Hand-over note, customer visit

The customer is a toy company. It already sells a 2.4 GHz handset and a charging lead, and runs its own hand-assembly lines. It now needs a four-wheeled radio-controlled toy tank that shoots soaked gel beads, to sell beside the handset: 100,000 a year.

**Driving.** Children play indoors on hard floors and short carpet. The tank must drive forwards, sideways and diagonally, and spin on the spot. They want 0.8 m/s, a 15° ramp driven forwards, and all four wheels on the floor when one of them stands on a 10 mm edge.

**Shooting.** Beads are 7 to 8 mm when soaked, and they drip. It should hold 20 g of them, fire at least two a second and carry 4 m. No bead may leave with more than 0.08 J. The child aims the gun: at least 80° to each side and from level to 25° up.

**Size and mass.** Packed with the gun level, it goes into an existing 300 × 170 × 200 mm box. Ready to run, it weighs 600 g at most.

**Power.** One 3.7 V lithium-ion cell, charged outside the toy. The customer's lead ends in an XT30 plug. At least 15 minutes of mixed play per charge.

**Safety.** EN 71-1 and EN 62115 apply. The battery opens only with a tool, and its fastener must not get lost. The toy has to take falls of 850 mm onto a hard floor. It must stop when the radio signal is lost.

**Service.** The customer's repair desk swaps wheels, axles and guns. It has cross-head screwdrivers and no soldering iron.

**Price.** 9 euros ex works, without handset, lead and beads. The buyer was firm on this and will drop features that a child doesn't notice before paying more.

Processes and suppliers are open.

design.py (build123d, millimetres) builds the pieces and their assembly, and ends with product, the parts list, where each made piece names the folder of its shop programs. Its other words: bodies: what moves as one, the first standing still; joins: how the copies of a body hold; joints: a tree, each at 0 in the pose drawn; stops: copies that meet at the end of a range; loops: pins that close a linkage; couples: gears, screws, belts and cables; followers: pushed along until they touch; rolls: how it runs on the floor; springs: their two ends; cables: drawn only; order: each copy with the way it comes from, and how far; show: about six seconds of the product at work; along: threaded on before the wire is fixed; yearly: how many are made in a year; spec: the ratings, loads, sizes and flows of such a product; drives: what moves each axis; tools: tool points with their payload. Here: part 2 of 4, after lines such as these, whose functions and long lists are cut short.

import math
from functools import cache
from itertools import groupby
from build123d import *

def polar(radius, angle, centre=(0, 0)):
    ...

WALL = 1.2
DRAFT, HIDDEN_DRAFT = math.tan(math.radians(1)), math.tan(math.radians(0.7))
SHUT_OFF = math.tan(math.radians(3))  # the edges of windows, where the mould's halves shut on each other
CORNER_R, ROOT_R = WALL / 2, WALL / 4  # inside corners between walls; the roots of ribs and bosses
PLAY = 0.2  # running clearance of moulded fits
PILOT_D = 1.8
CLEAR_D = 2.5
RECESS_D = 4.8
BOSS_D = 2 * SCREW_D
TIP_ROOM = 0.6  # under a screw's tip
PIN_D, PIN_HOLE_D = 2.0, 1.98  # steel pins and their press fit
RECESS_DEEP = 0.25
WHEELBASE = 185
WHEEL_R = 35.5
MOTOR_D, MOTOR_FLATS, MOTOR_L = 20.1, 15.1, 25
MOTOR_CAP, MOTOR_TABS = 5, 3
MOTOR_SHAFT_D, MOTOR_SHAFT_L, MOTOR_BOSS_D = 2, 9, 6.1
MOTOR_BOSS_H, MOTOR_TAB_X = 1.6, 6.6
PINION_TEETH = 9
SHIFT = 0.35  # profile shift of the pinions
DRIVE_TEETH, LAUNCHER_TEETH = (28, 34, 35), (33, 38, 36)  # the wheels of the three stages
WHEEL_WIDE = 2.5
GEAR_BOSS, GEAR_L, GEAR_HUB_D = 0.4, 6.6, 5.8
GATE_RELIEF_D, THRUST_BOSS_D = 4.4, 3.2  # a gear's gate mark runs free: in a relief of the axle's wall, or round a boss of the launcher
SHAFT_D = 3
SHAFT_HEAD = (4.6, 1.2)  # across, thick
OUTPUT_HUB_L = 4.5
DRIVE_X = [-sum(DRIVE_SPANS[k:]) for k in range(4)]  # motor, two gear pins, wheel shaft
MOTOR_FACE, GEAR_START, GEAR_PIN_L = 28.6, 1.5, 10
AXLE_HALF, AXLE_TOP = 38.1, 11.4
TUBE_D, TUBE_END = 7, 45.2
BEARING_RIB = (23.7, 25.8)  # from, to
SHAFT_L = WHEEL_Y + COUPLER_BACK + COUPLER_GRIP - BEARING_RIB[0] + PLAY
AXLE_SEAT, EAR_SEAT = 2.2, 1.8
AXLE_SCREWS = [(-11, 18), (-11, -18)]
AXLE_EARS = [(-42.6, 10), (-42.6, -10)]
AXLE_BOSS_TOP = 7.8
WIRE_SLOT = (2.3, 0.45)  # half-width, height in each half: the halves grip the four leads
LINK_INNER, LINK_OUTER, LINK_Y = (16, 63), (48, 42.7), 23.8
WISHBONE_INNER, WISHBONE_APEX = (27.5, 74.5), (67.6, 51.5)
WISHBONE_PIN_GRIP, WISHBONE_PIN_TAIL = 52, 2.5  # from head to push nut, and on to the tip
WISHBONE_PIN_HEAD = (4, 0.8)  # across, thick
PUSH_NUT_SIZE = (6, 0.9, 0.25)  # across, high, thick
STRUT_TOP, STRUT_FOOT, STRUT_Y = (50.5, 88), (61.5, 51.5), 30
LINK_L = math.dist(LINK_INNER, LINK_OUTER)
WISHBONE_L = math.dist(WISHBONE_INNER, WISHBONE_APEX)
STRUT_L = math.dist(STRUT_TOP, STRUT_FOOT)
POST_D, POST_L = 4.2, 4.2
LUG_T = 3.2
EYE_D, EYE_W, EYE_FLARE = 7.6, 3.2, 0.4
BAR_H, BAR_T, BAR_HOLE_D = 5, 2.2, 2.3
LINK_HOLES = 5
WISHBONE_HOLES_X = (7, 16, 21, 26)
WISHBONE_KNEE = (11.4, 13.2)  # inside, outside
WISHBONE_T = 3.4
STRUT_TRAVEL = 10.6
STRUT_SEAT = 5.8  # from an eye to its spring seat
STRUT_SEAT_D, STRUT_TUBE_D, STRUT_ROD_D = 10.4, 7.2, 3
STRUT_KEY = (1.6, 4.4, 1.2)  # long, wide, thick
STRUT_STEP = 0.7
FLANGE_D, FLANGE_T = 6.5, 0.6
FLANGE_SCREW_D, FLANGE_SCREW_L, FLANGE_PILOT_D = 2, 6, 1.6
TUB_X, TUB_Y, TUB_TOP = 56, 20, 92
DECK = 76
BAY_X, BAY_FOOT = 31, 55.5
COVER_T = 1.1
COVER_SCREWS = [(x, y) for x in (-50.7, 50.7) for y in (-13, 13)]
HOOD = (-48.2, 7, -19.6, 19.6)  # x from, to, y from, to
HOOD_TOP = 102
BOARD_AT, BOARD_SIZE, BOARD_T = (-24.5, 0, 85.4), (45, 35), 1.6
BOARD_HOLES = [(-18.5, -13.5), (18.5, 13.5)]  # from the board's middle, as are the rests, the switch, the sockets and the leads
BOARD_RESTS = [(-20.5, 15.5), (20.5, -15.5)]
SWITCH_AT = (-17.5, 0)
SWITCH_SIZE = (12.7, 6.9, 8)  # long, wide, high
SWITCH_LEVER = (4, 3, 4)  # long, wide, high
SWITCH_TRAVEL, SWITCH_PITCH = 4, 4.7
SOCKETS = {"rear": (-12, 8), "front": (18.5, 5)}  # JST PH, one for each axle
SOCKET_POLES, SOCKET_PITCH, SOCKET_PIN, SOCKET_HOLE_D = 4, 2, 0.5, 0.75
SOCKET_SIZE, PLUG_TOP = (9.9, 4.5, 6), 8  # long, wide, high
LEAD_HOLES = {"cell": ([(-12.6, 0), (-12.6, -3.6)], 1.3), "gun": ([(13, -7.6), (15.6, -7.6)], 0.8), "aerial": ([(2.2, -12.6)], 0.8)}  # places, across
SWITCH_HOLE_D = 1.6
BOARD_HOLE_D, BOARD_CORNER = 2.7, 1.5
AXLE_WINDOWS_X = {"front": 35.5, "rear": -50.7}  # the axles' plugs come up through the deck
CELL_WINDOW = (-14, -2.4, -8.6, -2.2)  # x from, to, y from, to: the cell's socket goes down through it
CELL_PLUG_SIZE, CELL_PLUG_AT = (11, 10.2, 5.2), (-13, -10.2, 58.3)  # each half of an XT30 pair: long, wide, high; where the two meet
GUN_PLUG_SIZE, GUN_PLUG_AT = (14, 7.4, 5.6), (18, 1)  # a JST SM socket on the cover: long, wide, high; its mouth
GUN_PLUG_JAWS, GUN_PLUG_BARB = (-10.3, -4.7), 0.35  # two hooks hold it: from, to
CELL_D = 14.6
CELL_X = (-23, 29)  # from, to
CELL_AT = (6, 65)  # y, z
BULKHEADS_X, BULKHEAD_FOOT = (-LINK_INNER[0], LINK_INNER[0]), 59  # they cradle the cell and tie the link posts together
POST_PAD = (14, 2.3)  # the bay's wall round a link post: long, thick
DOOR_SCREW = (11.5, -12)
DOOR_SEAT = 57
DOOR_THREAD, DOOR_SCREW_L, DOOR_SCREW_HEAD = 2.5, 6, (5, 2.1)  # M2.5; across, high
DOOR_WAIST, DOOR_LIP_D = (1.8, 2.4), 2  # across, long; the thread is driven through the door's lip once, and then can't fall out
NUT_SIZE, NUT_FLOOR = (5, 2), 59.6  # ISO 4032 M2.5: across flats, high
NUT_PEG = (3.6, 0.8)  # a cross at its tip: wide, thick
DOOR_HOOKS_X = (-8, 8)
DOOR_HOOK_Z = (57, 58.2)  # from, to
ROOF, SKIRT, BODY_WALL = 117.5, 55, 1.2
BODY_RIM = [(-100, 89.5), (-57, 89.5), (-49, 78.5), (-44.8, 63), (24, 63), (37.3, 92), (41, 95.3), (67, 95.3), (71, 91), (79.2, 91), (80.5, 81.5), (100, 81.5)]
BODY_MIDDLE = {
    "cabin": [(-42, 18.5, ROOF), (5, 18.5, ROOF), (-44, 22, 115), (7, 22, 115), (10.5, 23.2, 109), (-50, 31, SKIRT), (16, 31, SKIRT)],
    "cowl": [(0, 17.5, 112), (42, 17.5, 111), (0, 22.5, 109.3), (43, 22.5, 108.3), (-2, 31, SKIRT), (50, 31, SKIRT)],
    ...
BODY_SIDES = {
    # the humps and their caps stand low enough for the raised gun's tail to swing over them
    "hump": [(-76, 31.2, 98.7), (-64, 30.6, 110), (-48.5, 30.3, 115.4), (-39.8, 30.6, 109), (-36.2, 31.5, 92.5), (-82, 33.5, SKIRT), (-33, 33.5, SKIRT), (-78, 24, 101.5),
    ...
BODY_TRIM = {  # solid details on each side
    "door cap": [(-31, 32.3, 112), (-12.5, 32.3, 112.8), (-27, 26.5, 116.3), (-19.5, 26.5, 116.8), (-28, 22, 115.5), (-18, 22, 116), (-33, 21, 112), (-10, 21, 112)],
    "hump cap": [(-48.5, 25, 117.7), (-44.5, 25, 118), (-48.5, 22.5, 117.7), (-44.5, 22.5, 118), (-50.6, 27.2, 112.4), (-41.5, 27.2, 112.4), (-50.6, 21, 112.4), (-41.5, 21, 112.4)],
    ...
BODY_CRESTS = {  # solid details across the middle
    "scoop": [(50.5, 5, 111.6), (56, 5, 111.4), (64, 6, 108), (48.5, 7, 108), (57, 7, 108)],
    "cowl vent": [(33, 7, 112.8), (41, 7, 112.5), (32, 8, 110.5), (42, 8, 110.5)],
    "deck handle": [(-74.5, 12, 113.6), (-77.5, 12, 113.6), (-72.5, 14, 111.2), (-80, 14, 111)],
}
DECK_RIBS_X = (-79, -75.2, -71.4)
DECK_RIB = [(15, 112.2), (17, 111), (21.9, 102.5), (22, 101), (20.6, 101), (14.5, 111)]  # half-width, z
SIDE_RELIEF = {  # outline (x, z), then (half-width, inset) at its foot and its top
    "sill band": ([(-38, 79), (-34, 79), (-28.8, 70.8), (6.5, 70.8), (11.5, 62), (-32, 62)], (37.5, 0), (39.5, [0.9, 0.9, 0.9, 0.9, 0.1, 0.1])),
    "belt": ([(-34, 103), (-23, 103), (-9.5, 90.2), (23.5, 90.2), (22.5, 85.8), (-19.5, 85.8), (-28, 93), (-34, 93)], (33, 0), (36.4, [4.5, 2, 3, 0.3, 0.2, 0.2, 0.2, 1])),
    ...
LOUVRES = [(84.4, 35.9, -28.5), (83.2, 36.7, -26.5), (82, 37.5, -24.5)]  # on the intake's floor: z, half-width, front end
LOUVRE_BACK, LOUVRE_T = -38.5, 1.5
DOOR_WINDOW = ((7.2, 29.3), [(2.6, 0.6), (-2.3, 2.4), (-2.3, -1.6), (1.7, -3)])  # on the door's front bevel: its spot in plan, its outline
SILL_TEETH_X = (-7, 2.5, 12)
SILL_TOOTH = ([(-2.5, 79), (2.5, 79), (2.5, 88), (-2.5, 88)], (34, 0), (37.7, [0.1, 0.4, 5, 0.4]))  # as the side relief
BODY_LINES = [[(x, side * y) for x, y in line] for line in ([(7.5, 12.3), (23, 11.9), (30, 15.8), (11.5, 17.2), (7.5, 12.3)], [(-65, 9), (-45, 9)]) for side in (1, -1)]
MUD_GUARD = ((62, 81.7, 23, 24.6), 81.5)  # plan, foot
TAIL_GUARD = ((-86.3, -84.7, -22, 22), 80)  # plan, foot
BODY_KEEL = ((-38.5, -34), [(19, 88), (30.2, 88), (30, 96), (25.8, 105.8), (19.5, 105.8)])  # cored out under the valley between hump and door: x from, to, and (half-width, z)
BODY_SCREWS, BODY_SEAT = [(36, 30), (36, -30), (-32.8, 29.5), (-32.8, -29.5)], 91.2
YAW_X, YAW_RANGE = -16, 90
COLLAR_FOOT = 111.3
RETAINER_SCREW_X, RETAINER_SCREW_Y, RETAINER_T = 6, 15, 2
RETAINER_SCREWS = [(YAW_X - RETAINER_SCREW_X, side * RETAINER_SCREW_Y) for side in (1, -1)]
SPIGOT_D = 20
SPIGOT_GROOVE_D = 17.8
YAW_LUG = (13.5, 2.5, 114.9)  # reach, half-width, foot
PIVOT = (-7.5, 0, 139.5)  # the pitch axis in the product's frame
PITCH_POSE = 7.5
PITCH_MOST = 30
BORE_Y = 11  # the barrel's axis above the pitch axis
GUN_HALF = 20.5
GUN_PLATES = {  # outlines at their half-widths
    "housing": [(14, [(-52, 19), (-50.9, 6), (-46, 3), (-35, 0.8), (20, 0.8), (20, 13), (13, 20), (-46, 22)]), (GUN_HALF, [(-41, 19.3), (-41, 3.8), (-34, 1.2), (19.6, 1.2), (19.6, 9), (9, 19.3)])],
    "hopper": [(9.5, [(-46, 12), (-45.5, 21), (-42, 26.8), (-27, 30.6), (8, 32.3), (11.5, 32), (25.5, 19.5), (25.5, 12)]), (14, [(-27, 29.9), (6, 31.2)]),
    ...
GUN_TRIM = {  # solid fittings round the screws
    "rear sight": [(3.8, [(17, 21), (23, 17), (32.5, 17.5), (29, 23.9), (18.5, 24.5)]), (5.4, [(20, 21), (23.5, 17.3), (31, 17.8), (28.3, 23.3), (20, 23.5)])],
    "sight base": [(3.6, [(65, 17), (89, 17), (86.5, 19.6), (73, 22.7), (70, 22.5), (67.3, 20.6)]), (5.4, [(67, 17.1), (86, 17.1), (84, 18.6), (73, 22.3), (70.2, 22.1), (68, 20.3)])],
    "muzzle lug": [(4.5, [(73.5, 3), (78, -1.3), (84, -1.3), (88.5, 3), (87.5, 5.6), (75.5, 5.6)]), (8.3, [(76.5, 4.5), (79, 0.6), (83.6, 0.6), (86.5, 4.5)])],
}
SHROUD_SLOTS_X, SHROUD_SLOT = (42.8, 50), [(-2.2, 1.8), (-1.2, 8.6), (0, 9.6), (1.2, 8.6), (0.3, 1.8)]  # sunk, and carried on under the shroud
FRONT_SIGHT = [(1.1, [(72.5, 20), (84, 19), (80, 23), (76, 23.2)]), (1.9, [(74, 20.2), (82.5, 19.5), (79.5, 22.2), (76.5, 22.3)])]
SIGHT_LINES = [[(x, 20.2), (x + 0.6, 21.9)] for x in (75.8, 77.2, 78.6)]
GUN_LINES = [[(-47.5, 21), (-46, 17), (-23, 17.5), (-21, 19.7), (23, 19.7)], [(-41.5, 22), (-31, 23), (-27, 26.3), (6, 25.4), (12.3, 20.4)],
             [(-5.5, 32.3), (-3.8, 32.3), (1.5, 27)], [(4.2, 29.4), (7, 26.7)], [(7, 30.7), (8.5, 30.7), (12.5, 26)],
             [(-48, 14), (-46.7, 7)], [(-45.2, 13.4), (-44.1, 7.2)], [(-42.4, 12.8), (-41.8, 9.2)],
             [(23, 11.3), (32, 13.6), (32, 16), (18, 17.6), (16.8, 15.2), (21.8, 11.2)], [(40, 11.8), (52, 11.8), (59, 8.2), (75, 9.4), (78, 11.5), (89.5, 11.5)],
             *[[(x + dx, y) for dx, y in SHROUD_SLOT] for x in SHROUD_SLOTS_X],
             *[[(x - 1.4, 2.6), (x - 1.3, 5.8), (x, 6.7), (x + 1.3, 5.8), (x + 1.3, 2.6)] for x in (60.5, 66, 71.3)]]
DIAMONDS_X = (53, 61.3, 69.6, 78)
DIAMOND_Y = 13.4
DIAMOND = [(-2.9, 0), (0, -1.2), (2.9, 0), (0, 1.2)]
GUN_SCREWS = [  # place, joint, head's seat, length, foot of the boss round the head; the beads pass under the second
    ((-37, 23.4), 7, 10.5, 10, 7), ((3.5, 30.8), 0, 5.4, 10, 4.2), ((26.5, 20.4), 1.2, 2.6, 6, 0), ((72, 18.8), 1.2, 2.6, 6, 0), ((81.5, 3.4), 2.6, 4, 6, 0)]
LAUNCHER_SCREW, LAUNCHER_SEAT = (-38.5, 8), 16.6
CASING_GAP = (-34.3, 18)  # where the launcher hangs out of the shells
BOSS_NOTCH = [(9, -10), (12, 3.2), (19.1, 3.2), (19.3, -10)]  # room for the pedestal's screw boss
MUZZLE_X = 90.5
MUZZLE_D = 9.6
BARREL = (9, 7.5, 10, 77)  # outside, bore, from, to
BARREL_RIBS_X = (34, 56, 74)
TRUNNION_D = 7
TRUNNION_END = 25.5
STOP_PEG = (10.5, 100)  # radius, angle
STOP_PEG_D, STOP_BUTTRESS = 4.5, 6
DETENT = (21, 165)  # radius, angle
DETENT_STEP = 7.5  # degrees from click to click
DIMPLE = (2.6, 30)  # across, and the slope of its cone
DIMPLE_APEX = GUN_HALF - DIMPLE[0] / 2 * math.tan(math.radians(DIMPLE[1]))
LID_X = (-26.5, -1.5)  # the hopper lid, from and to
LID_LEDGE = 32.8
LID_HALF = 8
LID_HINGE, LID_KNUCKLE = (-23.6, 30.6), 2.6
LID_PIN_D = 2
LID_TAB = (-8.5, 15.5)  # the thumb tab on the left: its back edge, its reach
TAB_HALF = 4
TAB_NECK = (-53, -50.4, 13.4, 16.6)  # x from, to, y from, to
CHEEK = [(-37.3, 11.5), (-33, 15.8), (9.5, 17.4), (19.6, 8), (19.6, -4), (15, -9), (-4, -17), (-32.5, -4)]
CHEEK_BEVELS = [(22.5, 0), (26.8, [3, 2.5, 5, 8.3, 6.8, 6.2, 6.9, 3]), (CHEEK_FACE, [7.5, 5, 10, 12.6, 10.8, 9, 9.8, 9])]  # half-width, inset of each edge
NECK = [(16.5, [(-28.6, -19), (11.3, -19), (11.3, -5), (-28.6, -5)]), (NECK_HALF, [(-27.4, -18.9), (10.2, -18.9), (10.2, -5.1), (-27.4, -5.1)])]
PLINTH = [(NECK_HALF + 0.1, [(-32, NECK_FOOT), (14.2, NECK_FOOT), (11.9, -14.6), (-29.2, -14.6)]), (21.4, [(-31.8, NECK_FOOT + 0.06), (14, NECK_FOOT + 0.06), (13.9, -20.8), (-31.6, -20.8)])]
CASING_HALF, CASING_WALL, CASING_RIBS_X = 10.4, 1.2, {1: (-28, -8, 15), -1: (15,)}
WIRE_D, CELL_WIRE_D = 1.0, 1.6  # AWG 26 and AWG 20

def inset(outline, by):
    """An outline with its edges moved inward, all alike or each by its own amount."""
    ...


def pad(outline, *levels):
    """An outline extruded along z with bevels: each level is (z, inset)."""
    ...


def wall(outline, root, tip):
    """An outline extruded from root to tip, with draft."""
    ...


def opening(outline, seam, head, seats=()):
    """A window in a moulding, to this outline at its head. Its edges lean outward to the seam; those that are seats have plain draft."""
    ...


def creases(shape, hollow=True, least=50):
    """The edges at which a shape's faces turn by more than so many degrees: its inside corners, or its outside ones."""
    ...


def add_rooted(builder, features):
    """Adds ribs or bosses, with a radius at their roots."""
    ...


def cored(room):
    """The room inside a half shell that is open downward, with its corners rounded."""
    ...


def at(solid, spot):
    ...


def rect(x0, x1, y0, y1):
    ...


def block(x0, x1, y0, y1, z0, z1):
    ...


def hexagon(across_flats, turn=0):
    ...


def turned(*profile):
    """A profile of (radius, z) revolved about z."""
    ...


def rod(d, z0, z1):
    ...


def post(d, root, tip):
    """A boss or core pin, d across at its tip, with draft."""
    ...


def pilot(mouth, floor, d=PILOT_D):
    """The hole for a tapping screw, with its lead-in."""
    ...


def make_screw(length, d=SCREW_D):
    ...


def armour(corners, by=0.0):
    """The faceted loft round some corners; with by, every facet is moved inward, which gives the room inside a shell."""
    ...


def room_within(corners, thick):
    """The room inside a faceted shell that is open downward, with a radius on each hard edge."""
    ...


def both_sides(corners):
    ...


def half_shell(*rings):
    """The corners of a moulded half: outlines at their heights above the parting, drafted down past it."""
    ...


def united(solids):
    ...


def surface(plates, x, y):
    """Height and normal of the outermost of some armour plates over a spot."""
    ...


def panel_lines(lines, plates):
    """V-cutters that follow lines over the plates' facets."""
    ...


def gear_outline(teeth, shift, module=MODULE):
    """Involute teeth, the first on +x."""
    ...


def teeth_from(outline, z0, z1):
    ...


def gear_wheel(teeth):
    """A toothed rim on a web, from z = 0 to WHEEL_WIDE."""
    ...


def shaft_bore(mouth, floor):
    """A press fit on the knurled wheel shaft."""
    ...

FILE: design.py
def make_compound_gear(teeth):
    with BuildPart() as gear:
        add(gear_wheel(teeth))
        add(teeth_from(gear_outline(PINION_TEETH, SHIFT), WHEEL_WIDE, GEAR_L - GEAR_BOSS))
        add(rod(PIN_D + 0.1, 0, GEAR_L), mode=Mode.SUBTRACT)
    return gear.part


def make_drive_gear(teeth):
    """Its hub stands proud of the wheel's back, and runs on the housing's wall."""
    with BuildPart() as gear:
        add(make_compound_gear(teeth))
        add(turned((0, -GEAR_BOSS), (GEAR_HUB_D / 2 - 0.05, -GEAR_BOSS), (GEAR_HUB_D / 2, 0), (0, 0)))
        add(rod(PIN_D + 0.1, -GEAR_BOSS, 0), mode=Mode.SUBTRACT)
    return gear.part


def make_output_gear():
    with BuildPart() as gear:
        add(gear_wheel(DRIVE_TEETH[2]))
        add(post(5.6, 0, -OUTPUT_HUB_L))
        add(shaft_bore(-OUTPUT_HUB_L, WHEEL_WIDE), mode=Mode.SUBTRACT)
    return gear.part


def motor_outline(grow=0.0):
    with BuildSketch() as outline:
        Circle(MOTOR_D / 2 + grow)
        Rectangle(2 * MOTOR_D, MOTOR_FLATS + 2 * grow, mode=Mode.INTERSECT)
    return outline.face()


def make_motor():
    with BuildPart() as motor:
        extrude(motor_outline(), MOTOR_CAP - MOTOR_L)
        fillet(motor.faces().sort_by(Axis.Z)[-1].edges(), 0.9)
        add(teeth_from(motor_outline(-0.5), -MOTOR_L, MOTOR_CAP - MOTOR_L))  # brush cap
        add(rod(MOTOR_BOSS_D, -MOTOR_L - MOTOR_TABS / 2, MOTOR_BOSS_H))
        add(rod(MOTOR_SHAFT_D + 0.04, -MOTOR_BOSS_H - 1, MOTOR_BOSS_H), mode=Mode.SUBTRACT)
        with Locations((-MOTOR_TAB_X, 0), (MOTOR_TAB_X, 0)):  # terminals
            add(block(-0.2, 0.2, -1, 1, -MOTOR_L - MOTOR_TABS, -MOTOR_L))
    return motor.part


def make_motor_shaft():
    with BuildPart() as shaft:
        add(rod(MOTOR_SHAFT_D, -MOTOR_BOSS_H - 0.9, MOTOR_SHAFT_L))
        chamfer(shaft.edges().group_by(Axis.Z)[-1], 0.2)
    return shaft.part


def across(solid, x, z=0):
    """Lays a solid's z along y."""
    return solid.moved(Location((x, 0, z), (-90, 0, 0)))


def and_mirrored(solids):
    return solids + [solid.mirror(Plane.XZ) for solid in solids]


def pivot_post(root, middle):
    """The post that an eye rocks on, along z."""
    tip = middle + POST_L / 2
    return turned((0, root), (POST_D / 2, root), (POST_D / 2 - 0.03, tip - 0.3), (POST_D / 2 - 0.3, tip), (0, tip))


def pivot_pilot(middle, deep=FLANGE_SCREW_L + 0.5):
    return pilot(middle + POST_L / 2, middle + POST_L / 2 - deep, FLANGE_PILOT_D)


def axle_pivots():
    """Each pivot of the upper housing: x, z, and its eye's y."""
    return [(x - WHEELBASE / 2, z - WHEEL_R, y) for (x, z), y in ((LINK_OUTER, LINK_Y), (STRUT_FOOT, STRUT_Y), (WISHBONE_APEX, 0))]


def axle_corners():
    """Of the motors' housing, one gear box, the beam and its bulge."""
    motor, end = DRIVE_X[0], MOTOR_FACE + 1.3
    motors = half_shell((7.4, rect(motor - 8.85, motor + 8.85, -end, end)), (AXLE_TOP, rect(motor - 5.2, motor + 5.2, 0.1 - end, end - 0.1)))
    gears = half_shell((3, rect(motor - 4.6, 10.8, MOTOR_FACE - 1.2, AXLE_HALF)), (4.6, [(10.7, 27.5), (10.7, AXLE_HALF - 0.05)]),
                       (10.9, [(-22, 27.6), (4.5, 27.6)]), (10.7, [(-21.8, AXLE_HALF - 0.2), (4.7, AXLE_HALF - 0.2)]))
    beam = half_shell((3.5, rect(-26, 6, -30, 30)), (5.5, rect(-25, 4, -29.9, 29.9)))
    bulge = half_shell((5, [(-27, -11), (4, -11), (10, -6), (10, 6), (4, 11), (-27, 11)]), (AXLE_TOP, [(-26.8, -6), (3, -6)]), (AXLE_TOP - 0.2, [(-26.8, 6), (3, 6)]))
    return motors, gears, beam, bulge


@cache
def axle_plates(by=0.0):
    motors, gears, beam, bulge = (armour(corners, by) for corners in axle_corners())
    return united([motors, beam, bulge, *and_mirrored([gears])])


def axle_rooms():
    """A partition on each side parts the motors from the gears, and carries the gear pins."""
    *plain, bulge = axle_corners()
    motors, gears, beam = (armour(corners, WALL) for corners in plain)
    between = lambda room, start, end, lean: cored(room.intersect(pad(rect(-60, 20, start, end), (-1, -lean), (AXLE_TOP, AXLE_TOP * lean))).solid())
    face, back = MOTOR_FACE + 0.15, MOTOR_FACE - WALL
    return [between(motors, -face, face, HIDDEN_DRAFT), between(beam, -back, back, HIDDEN_DRAFT), room_within(bulge, WALL),
            *and_mirrored([between(gears, MOTOR_FACE + WALL, AXLE_HALF - WALL + 0.04, 1.5 * DRAFT)])]


@cache
def axle_skin(side):
    """side 1: the upper housing; -1: the lower one before it is mirrored."""
    with BuildPart() as skin:
        add(axle_plates())
        fillet([edge for edge in creases(skin.part) if edge.length > 10], CORNER_R)
        bosses = [across(rod(4.6, AXLE_HALF - 1, MOTOR_FACE + GEAR_PIN_L + 0.8), x) for x in DRIVE_X[:3]]
        bosses.append(across(turned((0, AXLE_HALF - 1), (TUBE_D / 2, AXLE_HALF - 1), (TUBE_D / 2, TUBE_END - 0.8), (TUBE_D / 2 - 0.8, TUBE_END), (0, TUBE_END)).rotate(Axis.Z, 90), 0))
        bosses += [wall(rect(x - 0.6, x + 0.6, 7, MOTOR_FACE - 0.5), 4, 7.2) for x in (-17.5, -3)]  # stiffening ribs
        add_rooted(skin, and_mirrored(bosses) + [at(post(RECESS_D + 2.2 if side > 0 else BOSS_D, 0, AXLE_BOSS_TOP), spot) for spot in AXLE_SCREWS])
        for x, y in AXLE_EARS:
            high = AXLE_BOSS_TOP if side > 0 else EAR_SEAT
            add([post(BOSS_D, 0, high).moved(Location((x, y))), wall(rect(x, x + 3.5, y - 1.3, y + 1.3), 0, high - 0.3)])
        if side > 0:
            with Locations(*AXLE_SCREWS):
                add(post(RECESS_D, AXLE_BOSS_TOP, AXLE_SEAT), mode=Mode.SUBTRACT)
            for (x, z, y), foot in zip(axle_pivots(), (0, AXLE_TOP - 0.8, AXLE_TOP - 0.8)):
                face = y - POST_L / 2
                lug = [pad(rect(x - 3.4, x + (5.5 if foot == 0 else 3.4), face - LUG_T, face), (foot, [-0.1, 0, -0.1, 0]), (z + 1.2, [0, 0.2, 0, 0.2]), (z + 3.2, [0.05, 2.2, 0.05, 2.2])),
                       across(pivot_post(face - 1, y), x, z)]
                hole = [across(pivot_pilot(y), x, z)]
                add(and_mirrored(lug) if y else lug)
                add(and_mirrored(hole) if y else hole, mode=Mode.SUBTRACT)
    return skin.part


def make_axle_housing(side):
    motor, face = DRIVE_X[0], MOTOR_FACE
    back = face - MOTOR_L - 0.1
    with BuildPart() as housing:
        add(axle_skin(side))
        add([*axle_rooms(), block(-60, 20, -50, 50, -5, 0)], mode=Mode.SUBTRACT)
        stops = [wall(rect(motor + way * 3.4, motor + way * 9, back - 1.2, back + 0.05), 11, 0) for way in (-1, 1)]
        ribs = and_mirrored([wall(rect(-6, 6, *BEARING_RIB), 6, 0), stops[0]]) + [post(RECESS_D + 2 if side > 0 else BOSS_D, 6, 0).moved(Location(spot)) for spot in AXLE_SCREWS]
        ribs.append(wall(rect(motor - 2.5, motor + 2.5, -0.54, 0.54), 11, 4))  # it parts the two motors' terminals
        add_rooted(housing, united(ribs).intersect(axle_skin(side)))
        add(united(and_mirrored([stops[1], *[wall(rect(motor - 9, motor + 8.6, y - 0.6, y + 0.6), 11, 0) for y in (11, 24)]])).intersect(axle_skin(side)))
        seats = [across(teeth_from(motor_outline(0.03), back + MOTOR_CAP, face - 2).rotate(Axis.Z, 90), motor), across(rod(MOTOR_BOSS_D + 0.1, face - 1, face + 2), motor)]
        seats += [across(rod(MOTOR_SHAFT_D + 0.6, face + 2, face + MOTOR_SHAFT_L + 0.5), motor)]
        seats += [across(rod(PIN_D + 0.04, face - 0.25, face + GEAR_PIN_L - 0.15), x) for x in DRIVE_X[1:3]]
        seats += [across(rod(GATE_RELIEF_D, y - GEAR_BOSS, y + GEAR_BOSS), x) for x, y in zip(DRIVE_X[1:3], (face + WALL, AXLE_HALF - WALL))]
        seats += [across(rod(SHAFT_D + PLAY, BEARING_RIB[0] - 1, TUBE_END), 0), across(rod(6.3, BEARING_RIB[1] + 0.3, face + 2), 0)]
        add(and_mirrored(seats) + [block(motor - 10, motor - 7, -WIRE_SLOT[0], WIRE_SLOT[0], 0, WIRE_SLOT[1])], mode=Mode.SUBTRACT)
        with Locations(*AXLE_SCREWS):  # spigots locate the halves
            add(rod(3.8, 0, 1) if side > 0 else rod(3.7, -0.9, 0), mode=Mode.SUBTRACT if side > 0 else Mode.ADD)
            add(rod(CLEAR_D, 0, 3) if side > 0 else pilot(-0.9, AXLE_BOSS_TOP - 1), mode=Mode.SUBTRACT)
        with Locations(*AXLE_EARS):
            add(pilot(0, AXLE_BOSS_TOP - 1) if side > 0 else rod(CLEAR_D, 0, 3), mode=Mode.SUBTRACT)
        if side < 0:
            mirror(about=Plane.XY, mode=Mode.REPLACE)
    return housing.part


def make_wheel_shaft():
    """Knurled under the output gear and the coupler."""
    head, thick = SHAFT_HEAD
    with BuildPart() as shaft:
        add(turned((0, -thick), (head / 2 - 0.3, -thick), (head / 2, 0.3 - thick), (head / 2, 0), (SHAFT_D / 2, 0), (SHAFT_D / 2, SHAFT_L - 0.3), (SHAFT_D / 2 - 0.3, SHAFT_L), (0, SHAFT_L)))
    return shaft.part


def eye():
    return turned((0, -EYE_W / 2), (POST_D / 2 + 0.1 + EYE_FLARE, -EYE_W / 2), (EYE_D / 2, -BAR_T / 2), (EYE_D / 2, BAR_T / 2), (POST_D / 2 + 0.1 + EYE_FLARE, EYE_W / 2), (0, EYE_W / 2))


def eye_hole():
    """Flared both ways, so that the eye rocks on its post like a ball joint."""
    waist = POST_D / 2 + 0.1
    return turned((0, -EYE_W / 2), (waist + EYE_FLARE, -EYE_W / 2), (waist, 0), (waist + EYE_FLARE, EYE_W / 2), (0, EYE_W / 2))


def make_lower_link():
    with BuildPart() as link:
        with BuildSketch():
            Rectangle(LINK_L, BAR_H, align=(Align.MIN, Align.CENTER))
            with Locations((LINK_L / 2, 0)), GridLocations((LINK_L - 2 * EYE_D) / (LINK_HOLES - 1), 0, LINK_HOLES, 1):
                Circle(BAR_HOLE_D / 2, mode=Mode.SUBTRACT)
        extrude(amount=BAR_T / 2, both=True)
        with Locations((0, 0), (LINK_L, 0)):
            add(eye())
            add(eye_hole(), mode=Mode.SUBTRACT)
    return link.part


def make_wishbone():
    """The two upper links in one: hinged on the chassis, with one rocking eye on the axle."""
    half, neck = WISHBONE_T / 2, WISHBONE_L - 7
    arm = [(WISHBONE_KNEE[0], LINK_Y - half), (1.5, LINK_Y - half), (1.5, LINK_Y + half), (WISHBONE_KNEE[1], LINK_Y + half), (neck + 1.2, EYE_W / 2 - 0.1), (WISHBONE_L - 2.8, EYE_W / 2 - 0.1)]
    vee = [(neck - 2, 0), *arm, *[(x, -y) for x, y in arm[::-1]]]
    with BuildPart() as wishbone:
        add(pad(vee, (-BAR_H / 2, 0.04), (0, 0), (BAR_H / 2, 0.04)))
        add(and_mirrored([across(rod(BAR_H + 1, LINK_Y - POST_L / 2 + 0.15, LINK_Y + POST_L / 2 - 0.15), 0)]))
        add(across(eye(), WISHBONE_L))
        add([across(eye_hole(), WISHBONE_L), across(rod(PIN_D + PLAY, -30, 30), 0)] + [across(rod(BAR_HOLE_D, -30, 30), x) for x in WISHBONE_HOLES_X], mode=Mode.SUBTRACT)
    return wishbone.part


def make_wishbone_pin():
    """Its head and a push nut keep the wishbone's arms from spreading."""
    head, thick = WISHBONE_PIN_HEAD
    with BuildPart() as pin:
        add([rod(head, -thick, 0), rod(PIN_D, 0, WISHBONE_PIN_GRIP + WISHBONE_PIN_TAIL)])
        ends = pin.edges().filter_by(GeomType.CIRCLE).sort_by(Axis.Z)
        chamfer([ends[0], ends[-1]], 0.2)
    return pin.part


def make_push_nut():
    """A flat rim and four sloping tongues that bite the pin."""
    (outside, high, thick), bore = PUSH_NUT_SIZE, PIN_D / 2
    rim = outside / 2 - 0.8
    with BuildPart() as nut:
        add(turned((outside / 2, 0), (outside / 2, thick), (rim, thick), (bore, high), (bore, high - thick), (rim, 0)))
        with PolarLocations(0, 2, angular_range=180):
            Box(2 * rim, 0.4, 2 * high, mode=Mode.SUBTRACT)
    return nut.part


def lengthwise(solid):
    return solid.moved(Rotation(0, 90, 0))


def strut_end():
    """An eye with a spring seat."""
    seat = turned((0, 2.8), (1.6, 2.8), (1.8, STRUT_SEAT - 1.4), (STRUT_SEAT_D / 2, STRUT_SEAT - 1.1), (STRUT_SEAT_D / 2, STRUT_SEAT - 0.05), (0, STRUT_SEAT))
    return eye().fuse(lengthwise(seat)).cut(eye_hole())


def strut_window():
    return STRUT_SEAT + PLAY, STRUT_SEAT + PLAY + STRUT_KEY[0] + STRUT_TRAVEL


def keyhole(start, end):
    """The rod's key goes through it, and is then turned a quarter."""
    _, wide, thick = STRUT_KEY
    return lengthwise(rod(STRUT_ROD_D + PLAY, start, end).fuse(block(-wide / 2 - 0.1, wide / 2 + 0.1, -thick / 2 - 0.1, thick / 2 + 0.1, start, end)))


def make_strut_body():
    end, half = STRUT_L - STRUT_SEAT - STRUT_STEP - STRUT_TRAVEL, STRUT_KEY[1] / 2 + 0.1
    with BuildPart() as body:
        add(strut_end())
        add(lengthwise(turned((0, STRUT_SEAT - 0.5), (STRUT_TUBE_D / 2, STRUT_SEAT - 0.5), (STRUT_TUBE_D / 2, end - 1.1), (STRUT_TUBE_D / 2 - 0.7, end), (0, end))))
        add([pad(rect(*strut_window(), -half, half), (-4, -0.06), (0, 0), (4, -0.06)), keyhole(strut_window()[1] - 1, end)], mode=Mode.SUBTRACT)
    return body.part


def make_strut_rod():
    long, wide, thick = STRUT_KEY
    tip = STRUT_L - strut_window()[1] + long
    with BuildPart() as piston:
        add(strut_end())
        add(lengthwise(rod(STRUT_TUBE_D, STRUT_SEAT - 0.5, STRUT_SEAT + STRUT_STEP)))  # it centres the spring and stops the tube
        add(lengthwise(turned((0, STRUT_SEAT), (STRUT_ROD_D / 2, STRUT_SEAT), (STRUT_ROD_D / 2, tip - 0.3), (STRUT_ROD_D / 2 - 0.3, tip), (0, tip))))
        add(lengthwise(rod(wide, tip - long, tip)).intersect(block(0, tip, -wide, wide, -thick / 2, thick / 2)))
    return piston.part


def make_flange_screw():
    with BuildPart() as screw:
        add([make_screw(FLANGE_SCREW_L, FLANGE_SCREW_D), rod(FLANGE_D, 0, FLANGE_T)])
    return screw.part


def on_board(spot):
    return BOARD_AT[0] + spot[0], BOARD_AT[1] + spot[1]


def deck_windows():
    x, y = on_board(SWITCH_AT)
    dx, dy = SWITCH_LEVER[1] / 2 + 0.5, (SWITCH_LEVER[0] + SWITCH_TRAVEL) / 2 + 0.5
    return [rect(*CELL_WINDOW), rect(x - dx, x + dx, y - dy, y + dy), *[rect(middle - 2.9, middle + 2.9, -6, 6) for middle in AXLE_WINDOWS_X.values()]]


def lead_notch():
    """The cover grips the launcher's leads in it, and drips from the hopper run past."""
    return block(GUN_PLUG_AT[0] - 1.15, GUN_PLUG_AT[0] + 1.15, -TUB_Y - 1, 2 - TUB_Y, TUB_TOP - WIRE_D + 0.1, TUB_TOP)


def tub_outside():
    return pad(rect(-TUB_X, TUB_X, -TUB_Y, TUB_Y), (DECK, 0.25), (TUB_TOP, 0)).fuse(pad(rect(-BAY_X, BAY_X, 0.25 - TUB_Y, TUB_Y - 0.25), (BAY_FOOT, 0.25), (DECK, 0)))


def tub_room():
    return pad(rect(-TUB_X, TUB_X, -TUB_Y, TUB_Y), (DECK + WALL, WALL + 0.25), (TUB_TOP, WALL))


def battery_bay():
    return pad(rect(-BAY_X, BAY_X, 0.25 - TUB_Y, TUB_Y - 0.25), (BAY_FOOT, 1.25), (DECK, 1.45))


def make_tub():
    pivots = [(way * x, z, y) for (x, z), y in ((LINK_INNER, LINK_Y), (STRUT_TOP, STRUT_Y)) for way in (1, -1)]
    hinges = [(way * WISHBONE_INNER[0], WISHBONE_INNER[1]) for way in (1, -1)]
    bosses = [(COVER_SCREWS, TUB_TOP), ([on_board(spot) for spot in BOARD_HOLES], BOARD_AT[2])]
    (y, z), (px, py, pz), (long, wide, high) = CELL_AT, CELL_PLUG_AT, CELL_PLUG_SIZE
    cradles = BULKHEADS_X[0] - 2, BULKHEADS_X[1] + 2
    with BuildPart() as tub:
        add(tub_outside())
        add([tub_room(), battery_bay()], mode=Mode.SUBTRACT)
        fillet(creases(tub.part), CORNER_R)
        add(and_mirrored([across(post(6.2, TUB_Y - 1, y - POST_L / 2), x, z) for x, z, y in pivots]))
        add(and_mirrored([armour([(x + dx, y + dy, z) for dx, dy, foot in ((4.6, TUB_Y - 0.5 - y, 3.2), (3.4, 1.5, 2.4), (1.6, 3.4, 2.2)) for dx in (dx, -dx) for z in (TUB_TOP, TUB_TOP - foot)])
                          for x, y in BODY_SCREWS[::2]]))  # lugs for the body
        add([at(post(BOSS_D, DECK + WALL, top), spot) for spots, top in bosses for spot in spots] + [at(post(2.4, DECK + WALL, BOARD_AT[2]), on_board(spot)) for spot in BOARD_RESTS])
        add([wall(rect(x - 0.75, x + 0.75, y * 1.1, math.copysign(TUB_Y - 0.8, y)), DECK + WALL, TUB_TOP - 3) for x, y in COVER_SCREWS])
        ribs = [wall(rect(x - 0.8, x + 0.8, 1 - TUB_Y, TUB_Y - 1), DECK, BULKHEAD_FOOT) for x in BULKHEADS_X]
        ribs += and_mirrored([wall(rect(x - POST_PAD[0] / 2, x + POST_PAD[0] / 2, TUB_Y - 0.5 - POST_PAD[1], TUB_Y - 0.9), DECK, BULKHEAD_FOOT) for x in BULKHEADS_X])
        ribs.append(wall(rect(px - long - 1.8, px + long + 1.8, py - 0.7, py + 0.7), DECK, pz + 1.3))  # the cell's plug lies in its notch, just behind the door
        add([*ribs, wall(rect(CELL_X[0] - 1.6, CELL_X[0] - 0.2, y - 4, y + 4), DECK, z + 3.5), at(post(NUT_SIZE[0] + 3.2, DECK, DOOR_SEAT + WALL), DOOR_SCREW)])
        fillet(creases(tub.part), ROOT_R)
        add([at(lengthwise(rod(CELL_D + 0.3, *cradles)), (0, y, z)), wall(rect(*cradles, y - CELL_D / 2 - 0.26, y + CELL_D / 2 + 0.26), z - 9, z),
             block(px - long - PLAY, px + long + PLAY, py - wide / 2 - PLAY, py + wide / 2 + PLAY, BAY_FOOT, pz + high / 2 + 0.05)], mode=Mode.SUBTRACT)
        add(and_mirrored([across(pivot_post(TUB_Y, y), x, z) for x, z, y in pivots] + [across(post(5, TUB_Y - 1, LINK_Y - POST_L / 2), x, z) for x, z in hinges]))
        add([across(rod(PIN_HOLE_D, -30, 30), x, z) for x, z in hinges], mode=Mode.SUBTRACT)
        add(and_mirrored([across(pivot_pilot(y, y + POST_L / 2 - TUB_Y + 0.6), x, z) for x, z, y in pivots]), mode=Mode.SUBTRACT)
        with Locations(*BODY_SCREWS):
            add([post(BOSS_D + PLAY, TUB_TOP, BODY_SEAT), rod(CLEAR_D, TUB_TOP - 4, TUB_TOP), rod(RECESS_D, TUB_TOP - 4, BODY_SEAT - 1.4)], mode=Mode.SUBTRACT)
        add([at(pilot(top, DECK + WALL + 0.5), spot) for spots, top in bosses for spot in spots], mode=Mode.SUBTRACT)
        with Locations(DOOR_SCREW):  # the nut is pushed down a well from the deck
            add([pad(hexagon(NUT_SIZE[0] - 0.06), (NUT_FLOOR, 0), (NUT_FLOOR + NUT_SIZE[1], -0.02), (NUT_FLOOR + 3, -0.12), (DECK + WALL, -0.28)), rod(DOOR_THREAD + 0.4, DOOR_SEAT, NUT_FLOOR)], mode=Mode.SUBTRACT)
        add([pad(window, (DECK, 0), (DECK + WALL, 0)) for window in deck_windows()] + [lead_notch()], mode=Mode.SUBTRACT)
        add([block(x - 3.2, x + 3.2, TUB_Y - 2, TUB_Y, DOOR_HOOK_Z[0], DOOR_HOOK_Z[1] + PLAY) for x in DOOR_HOOKS_X], mode=Mode.SUBTRACT)
    return tub.part


def cover_hood(by=0.0):
    return armour([(x, y, z) for z, step in ((TUB_TOP - 2, 0), (HOOD_TOP - 3, 0.3), (HOOD_TOP, 3)) for x, y in inset(rect(*HOOD), step)], by)


def jaws(half, foot, top):
    """A block across the socket's two hooks, between their leaning edges."""
    (x, y), (start, end), lean = GUN_PLUG_AT, GUN_PLUG_JAWS, (top - TUB_TOP) * SHUT_OFF
    return opening(rect(x - half, x + half, y + start + lean, y + end - lean), foot, top, seats=(1, 3))


def jaw_window():
    """The steel under the two hooks rises through the cover here, and the socket shuts the gap."""
    _, wide, high = GUN_PLUG_SIZE
    return jaws(wide / 2 + 0.04, TUB_TOP, TUB_TOP + COVER_T + high + 0.05)


def nut_peg():
    """It reaches down the tub's well to just over the door screw's tip, and keeps the nut there."""
    (wide, thick), tip, root = NUT_PEG, DOOR_SEAT + DOOR_SCREW_L + TIP_ROOM, TUB_TOP + COVER_T / 2
    blade = pad(rect(-wide / 2, wide / 2, -thick / 2, thick / 2), (tip, 0), (root, (tip - root) * HIDDEN_DRAFT))
    return blade.fuse(blade.rotate(Axis.Z, 90))

def make_cover():
    with BuildPart() as cover:
        add(pad(rect(-TUB_X, TUB_X, -TUB_Y, TUB_Y), (TUB_TOP, 0), (TUB_TOP + COVER_T, 0.1)))
        add(cover_hood().intersect(block(-60, 60, -30, 30, TUB_TOP, HOOD_TOP)))
        fillet(creases(cover.part), ROOT_R)
        add(cover_hood(COVER_T), mode=Mode.SUBTRACT)
        fillet(creases(cover.part, least=30), CORNER_R)
        (x, y), (long, wide, high), top = GUN_PLUG_AT, GUN_PLUG_SIZE, TUB_TOP + COVER_T
        (start, end), gap, crown = GUN_PLUG_JAWS, wide / 2 - GUN_PLUG_BARB, top + high + 1.1
        add(jaws(wide / 2 + WALL - 0.08, top, crown))
        fillet(creases(cover.part).filter_by(Axis.Y), ROOT_R)
        add([jaw_window(), pad(rect(x - gap, x + gap, y + start - 1, y + end + 1), (top + high, 0), (top + high + 0.3, -0.01), (crown, -0.45))], mode=Mode.SUBTRACT)
        add([wall(rect(x - 2.5, x + 2.5, y - long - WALL, y - long), top, top + 1.5), wall(rect(x - 2.5, x + 2.5, y, y + WALL), top, top + 0.6)])
        add(and_mirrored([block(x0, x1, TUB_Y - 2 * WALL - 0.15, TUB_Y - WALL - 0.15, TUB_TOP - 1.5, TUB_TOP) for x0, x1 in ((24, 46), (-54, -49.5))]))  # lips
        with Locations(*COVER_SCREWS):
            add(rod(CLEAR_D, TUB_TOP, TUB_TOP + 2), mode=Mode.SUBTRACT)
        add_rooted(cover, at(nut_peg(), DOOR_SCREW))
    return cover.part


def make_door():
    inside, (low, high) = TUB_Y - 1.65, DOOR_HOOK_Z
    with BuildPart() as door:
        add(pad(rect(-BAY_X, BAY_X, 0.25 - TUB_Y, TUB_Y - 0.25), (BAY_FOOT - WALL, 0.8), (BAY_FOOT, 0.25)))
        with Locations(*[(x, 0) for x in DOOR_HOOKS_X]):
            add([block(-3, 3, inside - 1.2, inside, BAY_FOOT, high), block(-3, 3, inside, inside + 1.1, low + 0.05, high)])
            add(block(-3, 3, inside, TUB_Y, BAY_FOOT - WALL, BAY_FOOT), mode=Mode.SUBTRACT)  # the steel under the hook passes here
        with Locations(*[(x, CELL_AT[0]) for x in BULKHEADS_X]):
            add(block(-0.6, 0.6, -5, 5, BAY_FOOT, CELL_AT[1] - CELL_D / 2 - 0.05))
        with Locations(DOOR_SCREW):
            add(post(DOOR_SCREW_HEAD[0] + 2.8, BAY_FOOT, DOOR_SEAT + WALL))
            add([post(DOOR_SCREW_HEAD[0] + 0.4, BAY_FOOT - WALL, DOOR_SEAT), turned((0, DOOR_SEAT), (DOOR_THREAD / 2 + 0.1, DOOR_SEAT), (DOOR_LIP_D / 2, DOOR_SEAT + 0.7), (DOOR_LIP_D / 2, DOOR_SEAT + WALL), (0, DOOR_SEAT + WALL))],
                mode=Mode.SUBTRACT)
    return door.part


def make_door_screw():
    (head, high), (waist, long), thread = DOOR_SCREW_HEAD, DOOR_WAIST, DOOR_THREAD / 2
    with BuildPart() as screw:
        add(turned((0, -DOOR_SCREW_L), (thread - 0.3, -DOOR_SCREW_L), (thread, 0.3 - DOOR_SCREW_L), (thread, -long), (waist / 2, -long), (waist / 2, 0), (head / 2, 0), (head / 2, 1), (1.5, high), (0, high)))
        with PolarLocations(0, 2, angular_range=180):  # cross recess
            add(pad(rect(-1.3, 1.3, -0.25, 0.25), (high, 0), (0.8, [0, 0.9, 0, 0.9])), mode=Mode.SUBTRACT)
    return screw.part


def make_nut():
    with BuildPart() as nut:
        add(pad(hexagon(NUT_SIZE[0]), (0, 0), (NUT_SIZE[1], 0)))
        add(rod(DOOR_THREAD, 0, NUT_SIZE[1]), mode=Mode.SUBTRACT)
    return nut.part


def make_cell():
    with BuildPart() as cell:  # size 14500 with its protection board, in shrink sleeve
        Cylinder(CELL_D / 2, CELL_X[1] - CELL_X[0], align=(Align.CENTER, Align.CENTER, Align.MIN))
        fillet(cell.edges().filter_by(GeomType.CIRCLE), 0.8)
    return cell.part


def socket_pins(name):
    return [polar(SOCKET_PITCH * (k - (SOCKET_POLES - 1) / 2), 90, SOCKETS[name]) for k in range(SOCKET_POLES)]


def make_board():
    with BuildPart() as board:
        with BuildSketch():
            RectangleRounded(*BOARD_SIZE, BOARD_CORNER)
            with Locations(*BOARD_HOLES):
                Circle(BOARD_HOLE_D / 2, mode=Mode.SUBTRACT)
            for places, d in [(socket_pins(name), SOCKET_HOLE_D) for name in SOCKETS] + list(LEAD_HOLES.values()):
                with Locations(*places):
                    Circle(d / 2, mode=Mode.SUBTRACT)
            with Locations(SWITCH_AT), GridLocations(0, SWITCH_PITCH, 1, 3):
                Circle(SWITCH_HOLE_D / 2, mode=Mode.SUBTRACT)
        extrude(amount=BOARD_T)
    return board.part


def make_socket():
    """JST PH, top entry."""
    long, wide, high, pin = SOCKET_SIZE[0] / 2, SOCKET_SIZE[1] / 2, SOCKET_SIZE[2], SOCKET_PIN / 2
    with BuildPart() as socket:
        add(block(-long, long, -wide, wide, 0, high))
        add([block(0.5 - long, long - 0.5, 0.5 - wide, wide - 0.5, 1.5, high), block(-0.7, 0.7, 0, wide, 1.5, high)], mode=Mode.SUBTRACT)
        with GridLocations(SOCKET_PITCH, 0, SOCKET_POLES, 1):
            add(block(-pin, pin, -pin, pin, -3.2, 0))
    return socket.part


def make_plug():
    long, wide = SOCKET_SIZE[0] / 2, SOCKET_SIZE[1] / 2
    with BuildPart() as plug:
        add([block(0.5 - long, long - 0.5, 0.49 - wide, wide - 0.49, 1.5, PLUG_TOP), block(-long, long, 0.49 - wide, wide - 0.49, PLUG_TOP - 1, PLUG_TOP)])
        add(block(-0.6, 0.6, 0, wide, 2, PLUG_TOP))  # key
    return plug.part


def xt30_outline(by=0.0):
    """Two bevelled corners key it."""
    wide, high = CELL_PLUG_SIZE[1] / 2, CELL_PLUG_SIZE[2] / 2
    return inset([(-high, -wide), (high, -wide), (high, wide - 1.5), (high - 1.5, wide), (1.5 - high, wide), (-high, wide - 1.5)], by)


def make_cell_socket():
    with BuildPart() as socket:
        add(pad(xt30_outline(), (-CELL_PLUG_SIZE[0], 0), (0, 0)))
        add(pad(xt30_outline(0.6), (-5.5, 0), (0, 0)), mode=Mode.SUBTRACT)
    return socket.part


def make_cell_plug():
    with BuildPart() as plug:
        add([pad(xt30_outline(), (0, 0), (CELL_PLUG_SIZE[0], 0)), pad(xt30_outline(0.59), (-5.3, 0), (0, 0))])
    return plug.part


def make_gun_socket():
    long, wide, high = GUN_PLUG_SIZE
    with BuildPart() as socket:
        add([block(-wide / 2, wide / 2, -long, 0, 0, high), block(-1, 1, -3.5, -2, high, high + 0.8)])
        add(block(0.8 - wide / 2, wide / 2 - 0.8, -7, 0, 0.8, high - 0.8), mode=Mode.SUBTRACT)
    return socket.part


def make_gun_plug():
    _, wide, high = GUN_PLUG_SIZE
    with BuildPart() as plug:
        add(block(0.79 - wide / 2, wide / 2 - 0.79, -6.8, 8, 0.79, high - 0.79))
        add([block(-1.8, 1.8, 1, 2.2, high - 0.8, high + 1), block(-1.8, 1.8, -5, 7, high + 1, high + 1.9)])
    return plug.part


def make_switch():
    long, wide, high = SWITCH_SIZE
    with BuildPart() as body:
        add([block(0.2 - long / 2, long / 2 - 0.2, 0.2 - wide / 2, wide / 2 - 0.2, 0, high), block(-long / 2, long / 2, -wide / 2, wide / 2, 0.8, high)])
        with Locations((0, 0, high)):
            Box(SWITCH_LEVER[0] + SWITCH_TRAVEL + 0.2, SWITCH_LEVER[1] + 0.2, 2, mode=Mode.SUBTRACT)
        with Locations((0, 0, -1.2)), GridLocations(SWITCH_PITCH, 0, 3, 1):
            Box(1.2, 0.4, 4)
    return body.part


def make_switch_lever():
    with BuildPart() as lever:
        with Locations((-SWITCH_TRAVEL / 2, 0, SWITCH_SIZE[2] - 0.95)):
            Box(SWITCH_LEVER[0], SWITCH_LEVER[1], SWITCH_LEVER[2] + 0.95, align=(Align.CENTER, Align.CENTER, Align.MIN))
    return lever.part


@cache
def body_plates(by=0.0, form=armour):
    sides = [form(corners, by) for corners in BODY_SIDES.values()]
    return united([form(both_sides(corners), by) for corners in BODY_MIDDLE.values()] + sides + [side.mirror(Plane.XZ) for side in sides])


def under_body():
    """All that lies below the rim of the sills and arches."""
    return Plane.XZ * pad([(-120, BODY_RIM[0][1]), *BODY_RIM[1:-1], (120, BODY_RIM[-1][1]), (120, 30), (-120, 30)], (-70, 0), (70, 0))


def yaw_stop_track():
    """The arc in the roof in which the pedestal's lug runs."""
    reach, half, foot = YAW_LUG
    with BuildSketch() as track:
        Circle(reach + 0.5)
        with Locations((-half, 0)):
            Rectangle(3 * reach, 3 * reach, align=(Align.MIN, Align.CENTER), mode=Mode.INTERSECT)
    return teeth_from(track.face(), foot - 0.3, ROOF + 1)


@cache
def body_skin():
    with BuildPart() as skin:
        add(body_plates())
        add(panel_lines(BODY_LINES, [both_sides(corners) for corners in BODY_MIDDLE.values()]), mode=Mode.SUBTRACT)
        height, normal = surface([both_sides(BODY_MIDDLE["door"])], *DOOR_WINDOW[0])
        window = Plane((*DOOR_WINDOW[0], height), x_dir=(-normal.Y, normal.X, 0), z_dir=normal) * pad(DOOR_WINDOW[1], (0.1, -0.2), (-RECESS_DEEP, 0.6))
        add([window, window.mirror(Plane.XZ)], mode=Mode.SUBTRACT)
        right = [armour(corners).mirror(Plane.XZ) for corners in BODY_TRIM.values()]
        right += [Plane.XZ * pad(outline, (26, -0.15), *levels) for outline, *levels in SIDE_RELIEF.values()]
        right += [Plane.XZ * pad(rect(LOUVRE_BACK, front, z - LOUVRE_T, z), (33.5, -0.08), (y, 0)) for z, y, front in LOUVRES]
        right += [Plane.XZ * pad(*SILL_TOOTH).moved(Location((x, 0, 0))) for x in SILL_TEETH_X]
        right += [armour([(x + side * (0.5 + (113 - z) * 0.02), -y, z) for y, z in DECK_RIB for side in (1, -1)]) for x in DECK_RIBS_X]
        add(right + [detail.mirror(Plane.XZ) for detail in right] + [armour(both_sides(corners)) for corners in BODY_CRESTS.values()])
    return skin.part


def make_body():
    with BuildPart() as body:
        add(body_skin())
        add([body_plates(BODY_WALL, room_within), under_body()], mode=Mode.SUBTRACT)
        add(and_mirrored([room_within([(x, y, z) for x in BODY_KEEL[0] for y, z in BODY_KEEL[1]], 0)]), mode=Mode.SUBTRACT)
        (x0, x1, y0, y1), foot = MUD_GUARD
        guards = [wall(rect(x0, x1, side * y0, side * y1), 104, foot) for side in (1, -1)] + [wall(rect(*TAIL_GUARD[0]), 99, TAIL_GUARD[1])]
        posts = [at(post(BOSS_D, ROOF, BODY_SEAT), spot) for spot in BODY_SCREWS]
        collar = [at(post(SPIGOT_D + 3.2, ROOF, COLLAR_FOOT), (YAW_X, 0)), at(post(2 * YAW_LUG[0] + 3, ROOF, YAW_LUG[2] - 1.4), (YAW_X, 0))]
        collar += [at(post(BOSS_D, ROOF, COLLAR_FOOT), spot) for spot in RETAINER_SCREWS]
        add_rooted(body, united(collar + posts[:2]).intersect(body_plates(BODY_WALL / 2)))
        add(united(guards + posts[2:]).intersect(body_plates(BODY_WALL / 2)))
        with Locations(*BODY_SCREWS):
            add(pilot(BODY_SEAT, BODY_SEAT + 8), mode=Mode.SUBTRACT)
        with Locations(*RETAINER_SCREWS):
            add(pilot(COLLAR_FOOT, ROOF - 0.9), mode=Mode.SUBTRACT)
        with Locations((YAW_X, 0)):
            add([turret_seat(), yaw_stop_track()], mode=Mode.SUBTRACT)
    return body.part


def turret_seat():
    bore = SPIGOT_D / 2 + PLAY
    return turned((0, COLLAR_FOOT), (bore - 0.03, COLLAR_FOOT), (bore + 0.03, ROOF - 0.6), (bore + 0.5, ROOF), (0, ROOF))


def make_retainer():
    """A fork that is slid into the pedestal's groove and screwed under the roof."""
    gap = SPIGOT_GROOVE_D / 2 + PLAY
    with BuildPart() as retainer:
        with BuildSketch():
            RectangleRounded(24, 2 * RETAINER_SCREW_Y + 6, 6)
            Circle(gap, mode=Mode.SUBTRACT)
            Polygon((0, gap), (-11, gap), (-12, gap + 0.8), (-12, -gap - 0.8), (-11, -gap), (0, -gap), align=None, mode=Mode.SUBTRACT)
            with Locations((RETAINER_SCREW_X, RETAINER_SCREW_Y), (RETAINER_SCREW_X, -RETAINER_SCREW_Y)):
                Circle(CLEAR_D / 2, mode=Mode.SUBTRACT)
        extrude(amount=RETAINER_T)
    return retainer.part


@cache
def gun_plates(by=0.0, form=armour):
    return united([form(half_shell(*rings), by) for rings in GUN_PLATES.values()])


def along_barrel(solid, y=BORE_Y, z=0):
    """Lays a solid's z along the barrel."""
    return solid.moved(Location((0, y, z), (0, 90, 0)))


@cache
def gun_face():
    """The outside that both gun halves share."""
    with BuildPart() as face:
        add(gun_plates())
        add(panel_lines(GUN_LINES, [half_shell(*rings) for rings in GUN_PLATES.values()]), mode=Mode.SUBTRACT)
        slot = [(SHROUD_SLOT[0][0], -2), *SHROUD_SLOT, (SHROUD_SLOT[-1][0], -2)]
        add([at(wall(slot, 10, -4), (x, 0)).cut(armour(half_shell(*GUN_PLATES["shroud"]), RECESS_DEEP)).solid() for x in SHROUD_SLOTS_X], mode=Mode.SUBTRACT)
        add([armour(half_shell(*rings)) for rings in GUN_TRIM.values()])
        add(armour(half_shell(*FRONT_SIGHT)).cut(*panel_lines(SIGHT_LINES, [half_shell(*FRONT_SIGHT)])))
        with Locations(*[(x, DIAMOND_Y) for x in DIAMONDS_X]):
            add(pad(DIAMOND, (7.8, 0), (8.7, 0.9)))
        add(turned((0, GUN_HALF - 1), (TRUNNION_D / 2, GUN_HALF - 1), (TRUNNION_D / 2 - 0.06, TRUNNION_END - 0.4), (TRUNNION_D / 2 - 0.4, TRUNNION_END), (0, TRUNNION_END)))
        with Locations(polar(*STOP_PEG)):
            add(post(STOP_PEG_D, GUN_HALF - 1, GUN_HALF + 3))
    return face.part


def dimple_spots():
    return [polar(DETENT[0], DETENT[1] + PITCH_POSE - DETENT_STEP * k) for k in range(round(PITCH_MOST / DETENT_STEP) + 1)]


@cache
def gun_skin(side):
    """side 1: the right half, which has the screws' heads; -1: the left half before it is mirrored."""
    with BuildPart() as skin:
        add(gun_face())
        if side > 0:
            add([post(RECESS_D, 30, seat).moved(Location(spot)) for spot, _, seat, *_ in GUN_SCREWS + [(LAUNCHER_SCREW, 0, LAUNCHER_SEAT)]], mode=Mode.SUBTRACT)
            with Locations(*dimple_spots()):
                add(turned((0, DIMPLE_APEX), (DIMPLE[0] / 2, GUN_HALF), (0, GUN_HALF)), mode=Mode.SUBTRACT)
        else:
            add(post(PILOT_D + 0.6, 30, WALL).moved(Location(GUN_SCREWS[0][0])), mode=Mode.SUBTRACT)
    return skin.part


def make_gun_shell(side):
    outer, _, _, end = BARREL
    with BuildPart() as shell:
        add(gun_skin(side))
        add([gun_plates(WALL, room_within), block(-70, 100, -20, 40, -5, 0), post(TRUNNION_D - 2.6, GUN_HALF - 2, TRUNNION_END - WALL)], mode=Mode.SUBTRACT)
        add(belly_windows(), mode=Mode.SUBTRACT)
        fittings = [wall(rect(x - 0.8, x + 0.8, 0, 20), 16, 0.1) for x in BARREL_RIBS_X] + [wall(rect(end + 0.05, end + 1.45, 0, 20), 9, 0.1)]
        fittings += [wall(rect(x - 0.7, x + 0.7, 9, 16), GUN_HALF - 0.5, CASING_HALF + 0.1) for x in CASING_RIBS_X[side]]
        fittings += [wall(rect(LID_X[1] - 1.5, GUN_SCREWS[1][0][0] + 1.8, 31.2, 33.5), 12, 0), post(4.4, 18, LID_HALF).moved(Location(LID_HINGE))]
        for spot, joint, _, _, foot in GUN_SCREWS:
            fittings += [at(post(RECESS_D + 2.2, 25, foot), spot), at(post(BOSS_D, 25, joint), spot)] if side > 0 else [at(post(BOSS_D, 25, 0), spot)]
        if side > 0:
            fittings.append(post(RECESS_D + 2.2, 25, LAUNCHER_SEAT - WALL).moved(Location(LAUNCHER_SCREW)))
            fittings += [post(4, GUN_HALF - 0.5, GUN_HALF - WALL - 0.7).moved(Location(spot)) for spot in dimple_spots()]
        add(united(fittings).intersect(gun_skin(side)))
        for spot, joint, seat, length, _ in GUN_SCREWS:
            with Locations(spot):
                if joint:  # the left half's boss reaches into the right half and locates it
                    add(post(BOSS_D + PLAY, 0, joint) if side > 0 else post(BOSS_D, 0, -joint), mode=Mode.SUBTRACT if side > 0 else Mode.ADD)
                add(rod(CLEAR_D, joint, seat) if side > 0 else pilot(-joint, length - seat + TIP_ROOM), mode=Mode.SUBTRACT)
        if side > 0:
            add(rod(CLEAR_D, 10, LAUNCHER_SEAT).moved(Location(LAUNCHER_SCREW)), mode=Mode.SUBTRACT)
        add([along_barrel(rod(outer + 0.06, 28, end + 0.1)), along_barrel(rod(outer - 1, end, end + 2)), muzzle()], mode=Mode.SUBTRACT)
        add([*lid_windows(side), rod(LID_PIN_D, 0, LID_HALF + 1.5).moved(Location(LID_HINGE))], mode=Mode.SUBTRACT)
        add(block(*inset_box(TAB_NECK, -0.1), -1, TAB_HALF - 1.4), mode=Mode.SUBTRACT)
        if side < 0:
            mirror(about=Plane.XY, mode=Mode.REPLACE)
    return shell.part


def belly_windows():
    return [opening(rect(*CASING_GAP, -9, 3), -1, GUN_HALF - WALL - 0.1), opening(BOSS_NOTCH, -1, GUN_HALF + PLAY)]


def lid_windows(side):
    """The lid's opening with its ledge, and on the left the notch for the thumb tab."""
    back, front = LID_X[0] + 0.1, LID_X[1] - 0.1
    outline = [(back, 26), (front - 1.5, 26), (front - 1.5, LID_LEDGE), (front, LID_LEDGE), (front, 37), (back, 37)]
    thumb = opening(rect(LID_TAB[0] - 0.3, front - 0.25, LID_LEDGE - PLAY, 36), LID_HALF - WALL - 0.5, LID_HALF + 4, seats=(0,))
    return [opening(outline, -1, LID_HALF + PLAY, seats=(0, 1, 2))] + [thumb] * (side < 0)


def muzzle():
    return along_barrel(rod(MUZZLE_D, MUZZLE_X - 3, MUZZLE_X + 1))


def inset_box(box, by):
    return box[0] + by, box[1] - by, box[2] + by, box[3] - by


def posed(shape):
    return shape.moved(Rotation(0, 0, PITCH_POSE))


def cheek_corners():
    return half_shell(*[(z, inset(CHEEK, by)) for z, by in CHEEK_BEVELS])


@cache
def pedestal_plates(by=0.0, form=armour):
    return united([posed(form(cheek_corners(), by)), form(half_shell(*NECK), by), form(half_shell(*PLINTH), by)])


def upright(solid):
    """Stands a solid that is drawn at the product's heights on the yaw axis."""
    return solid.moved(Location((YAW_X - PIVOT[0], -PIVOT[2], 0), (-90, 0, 0)))
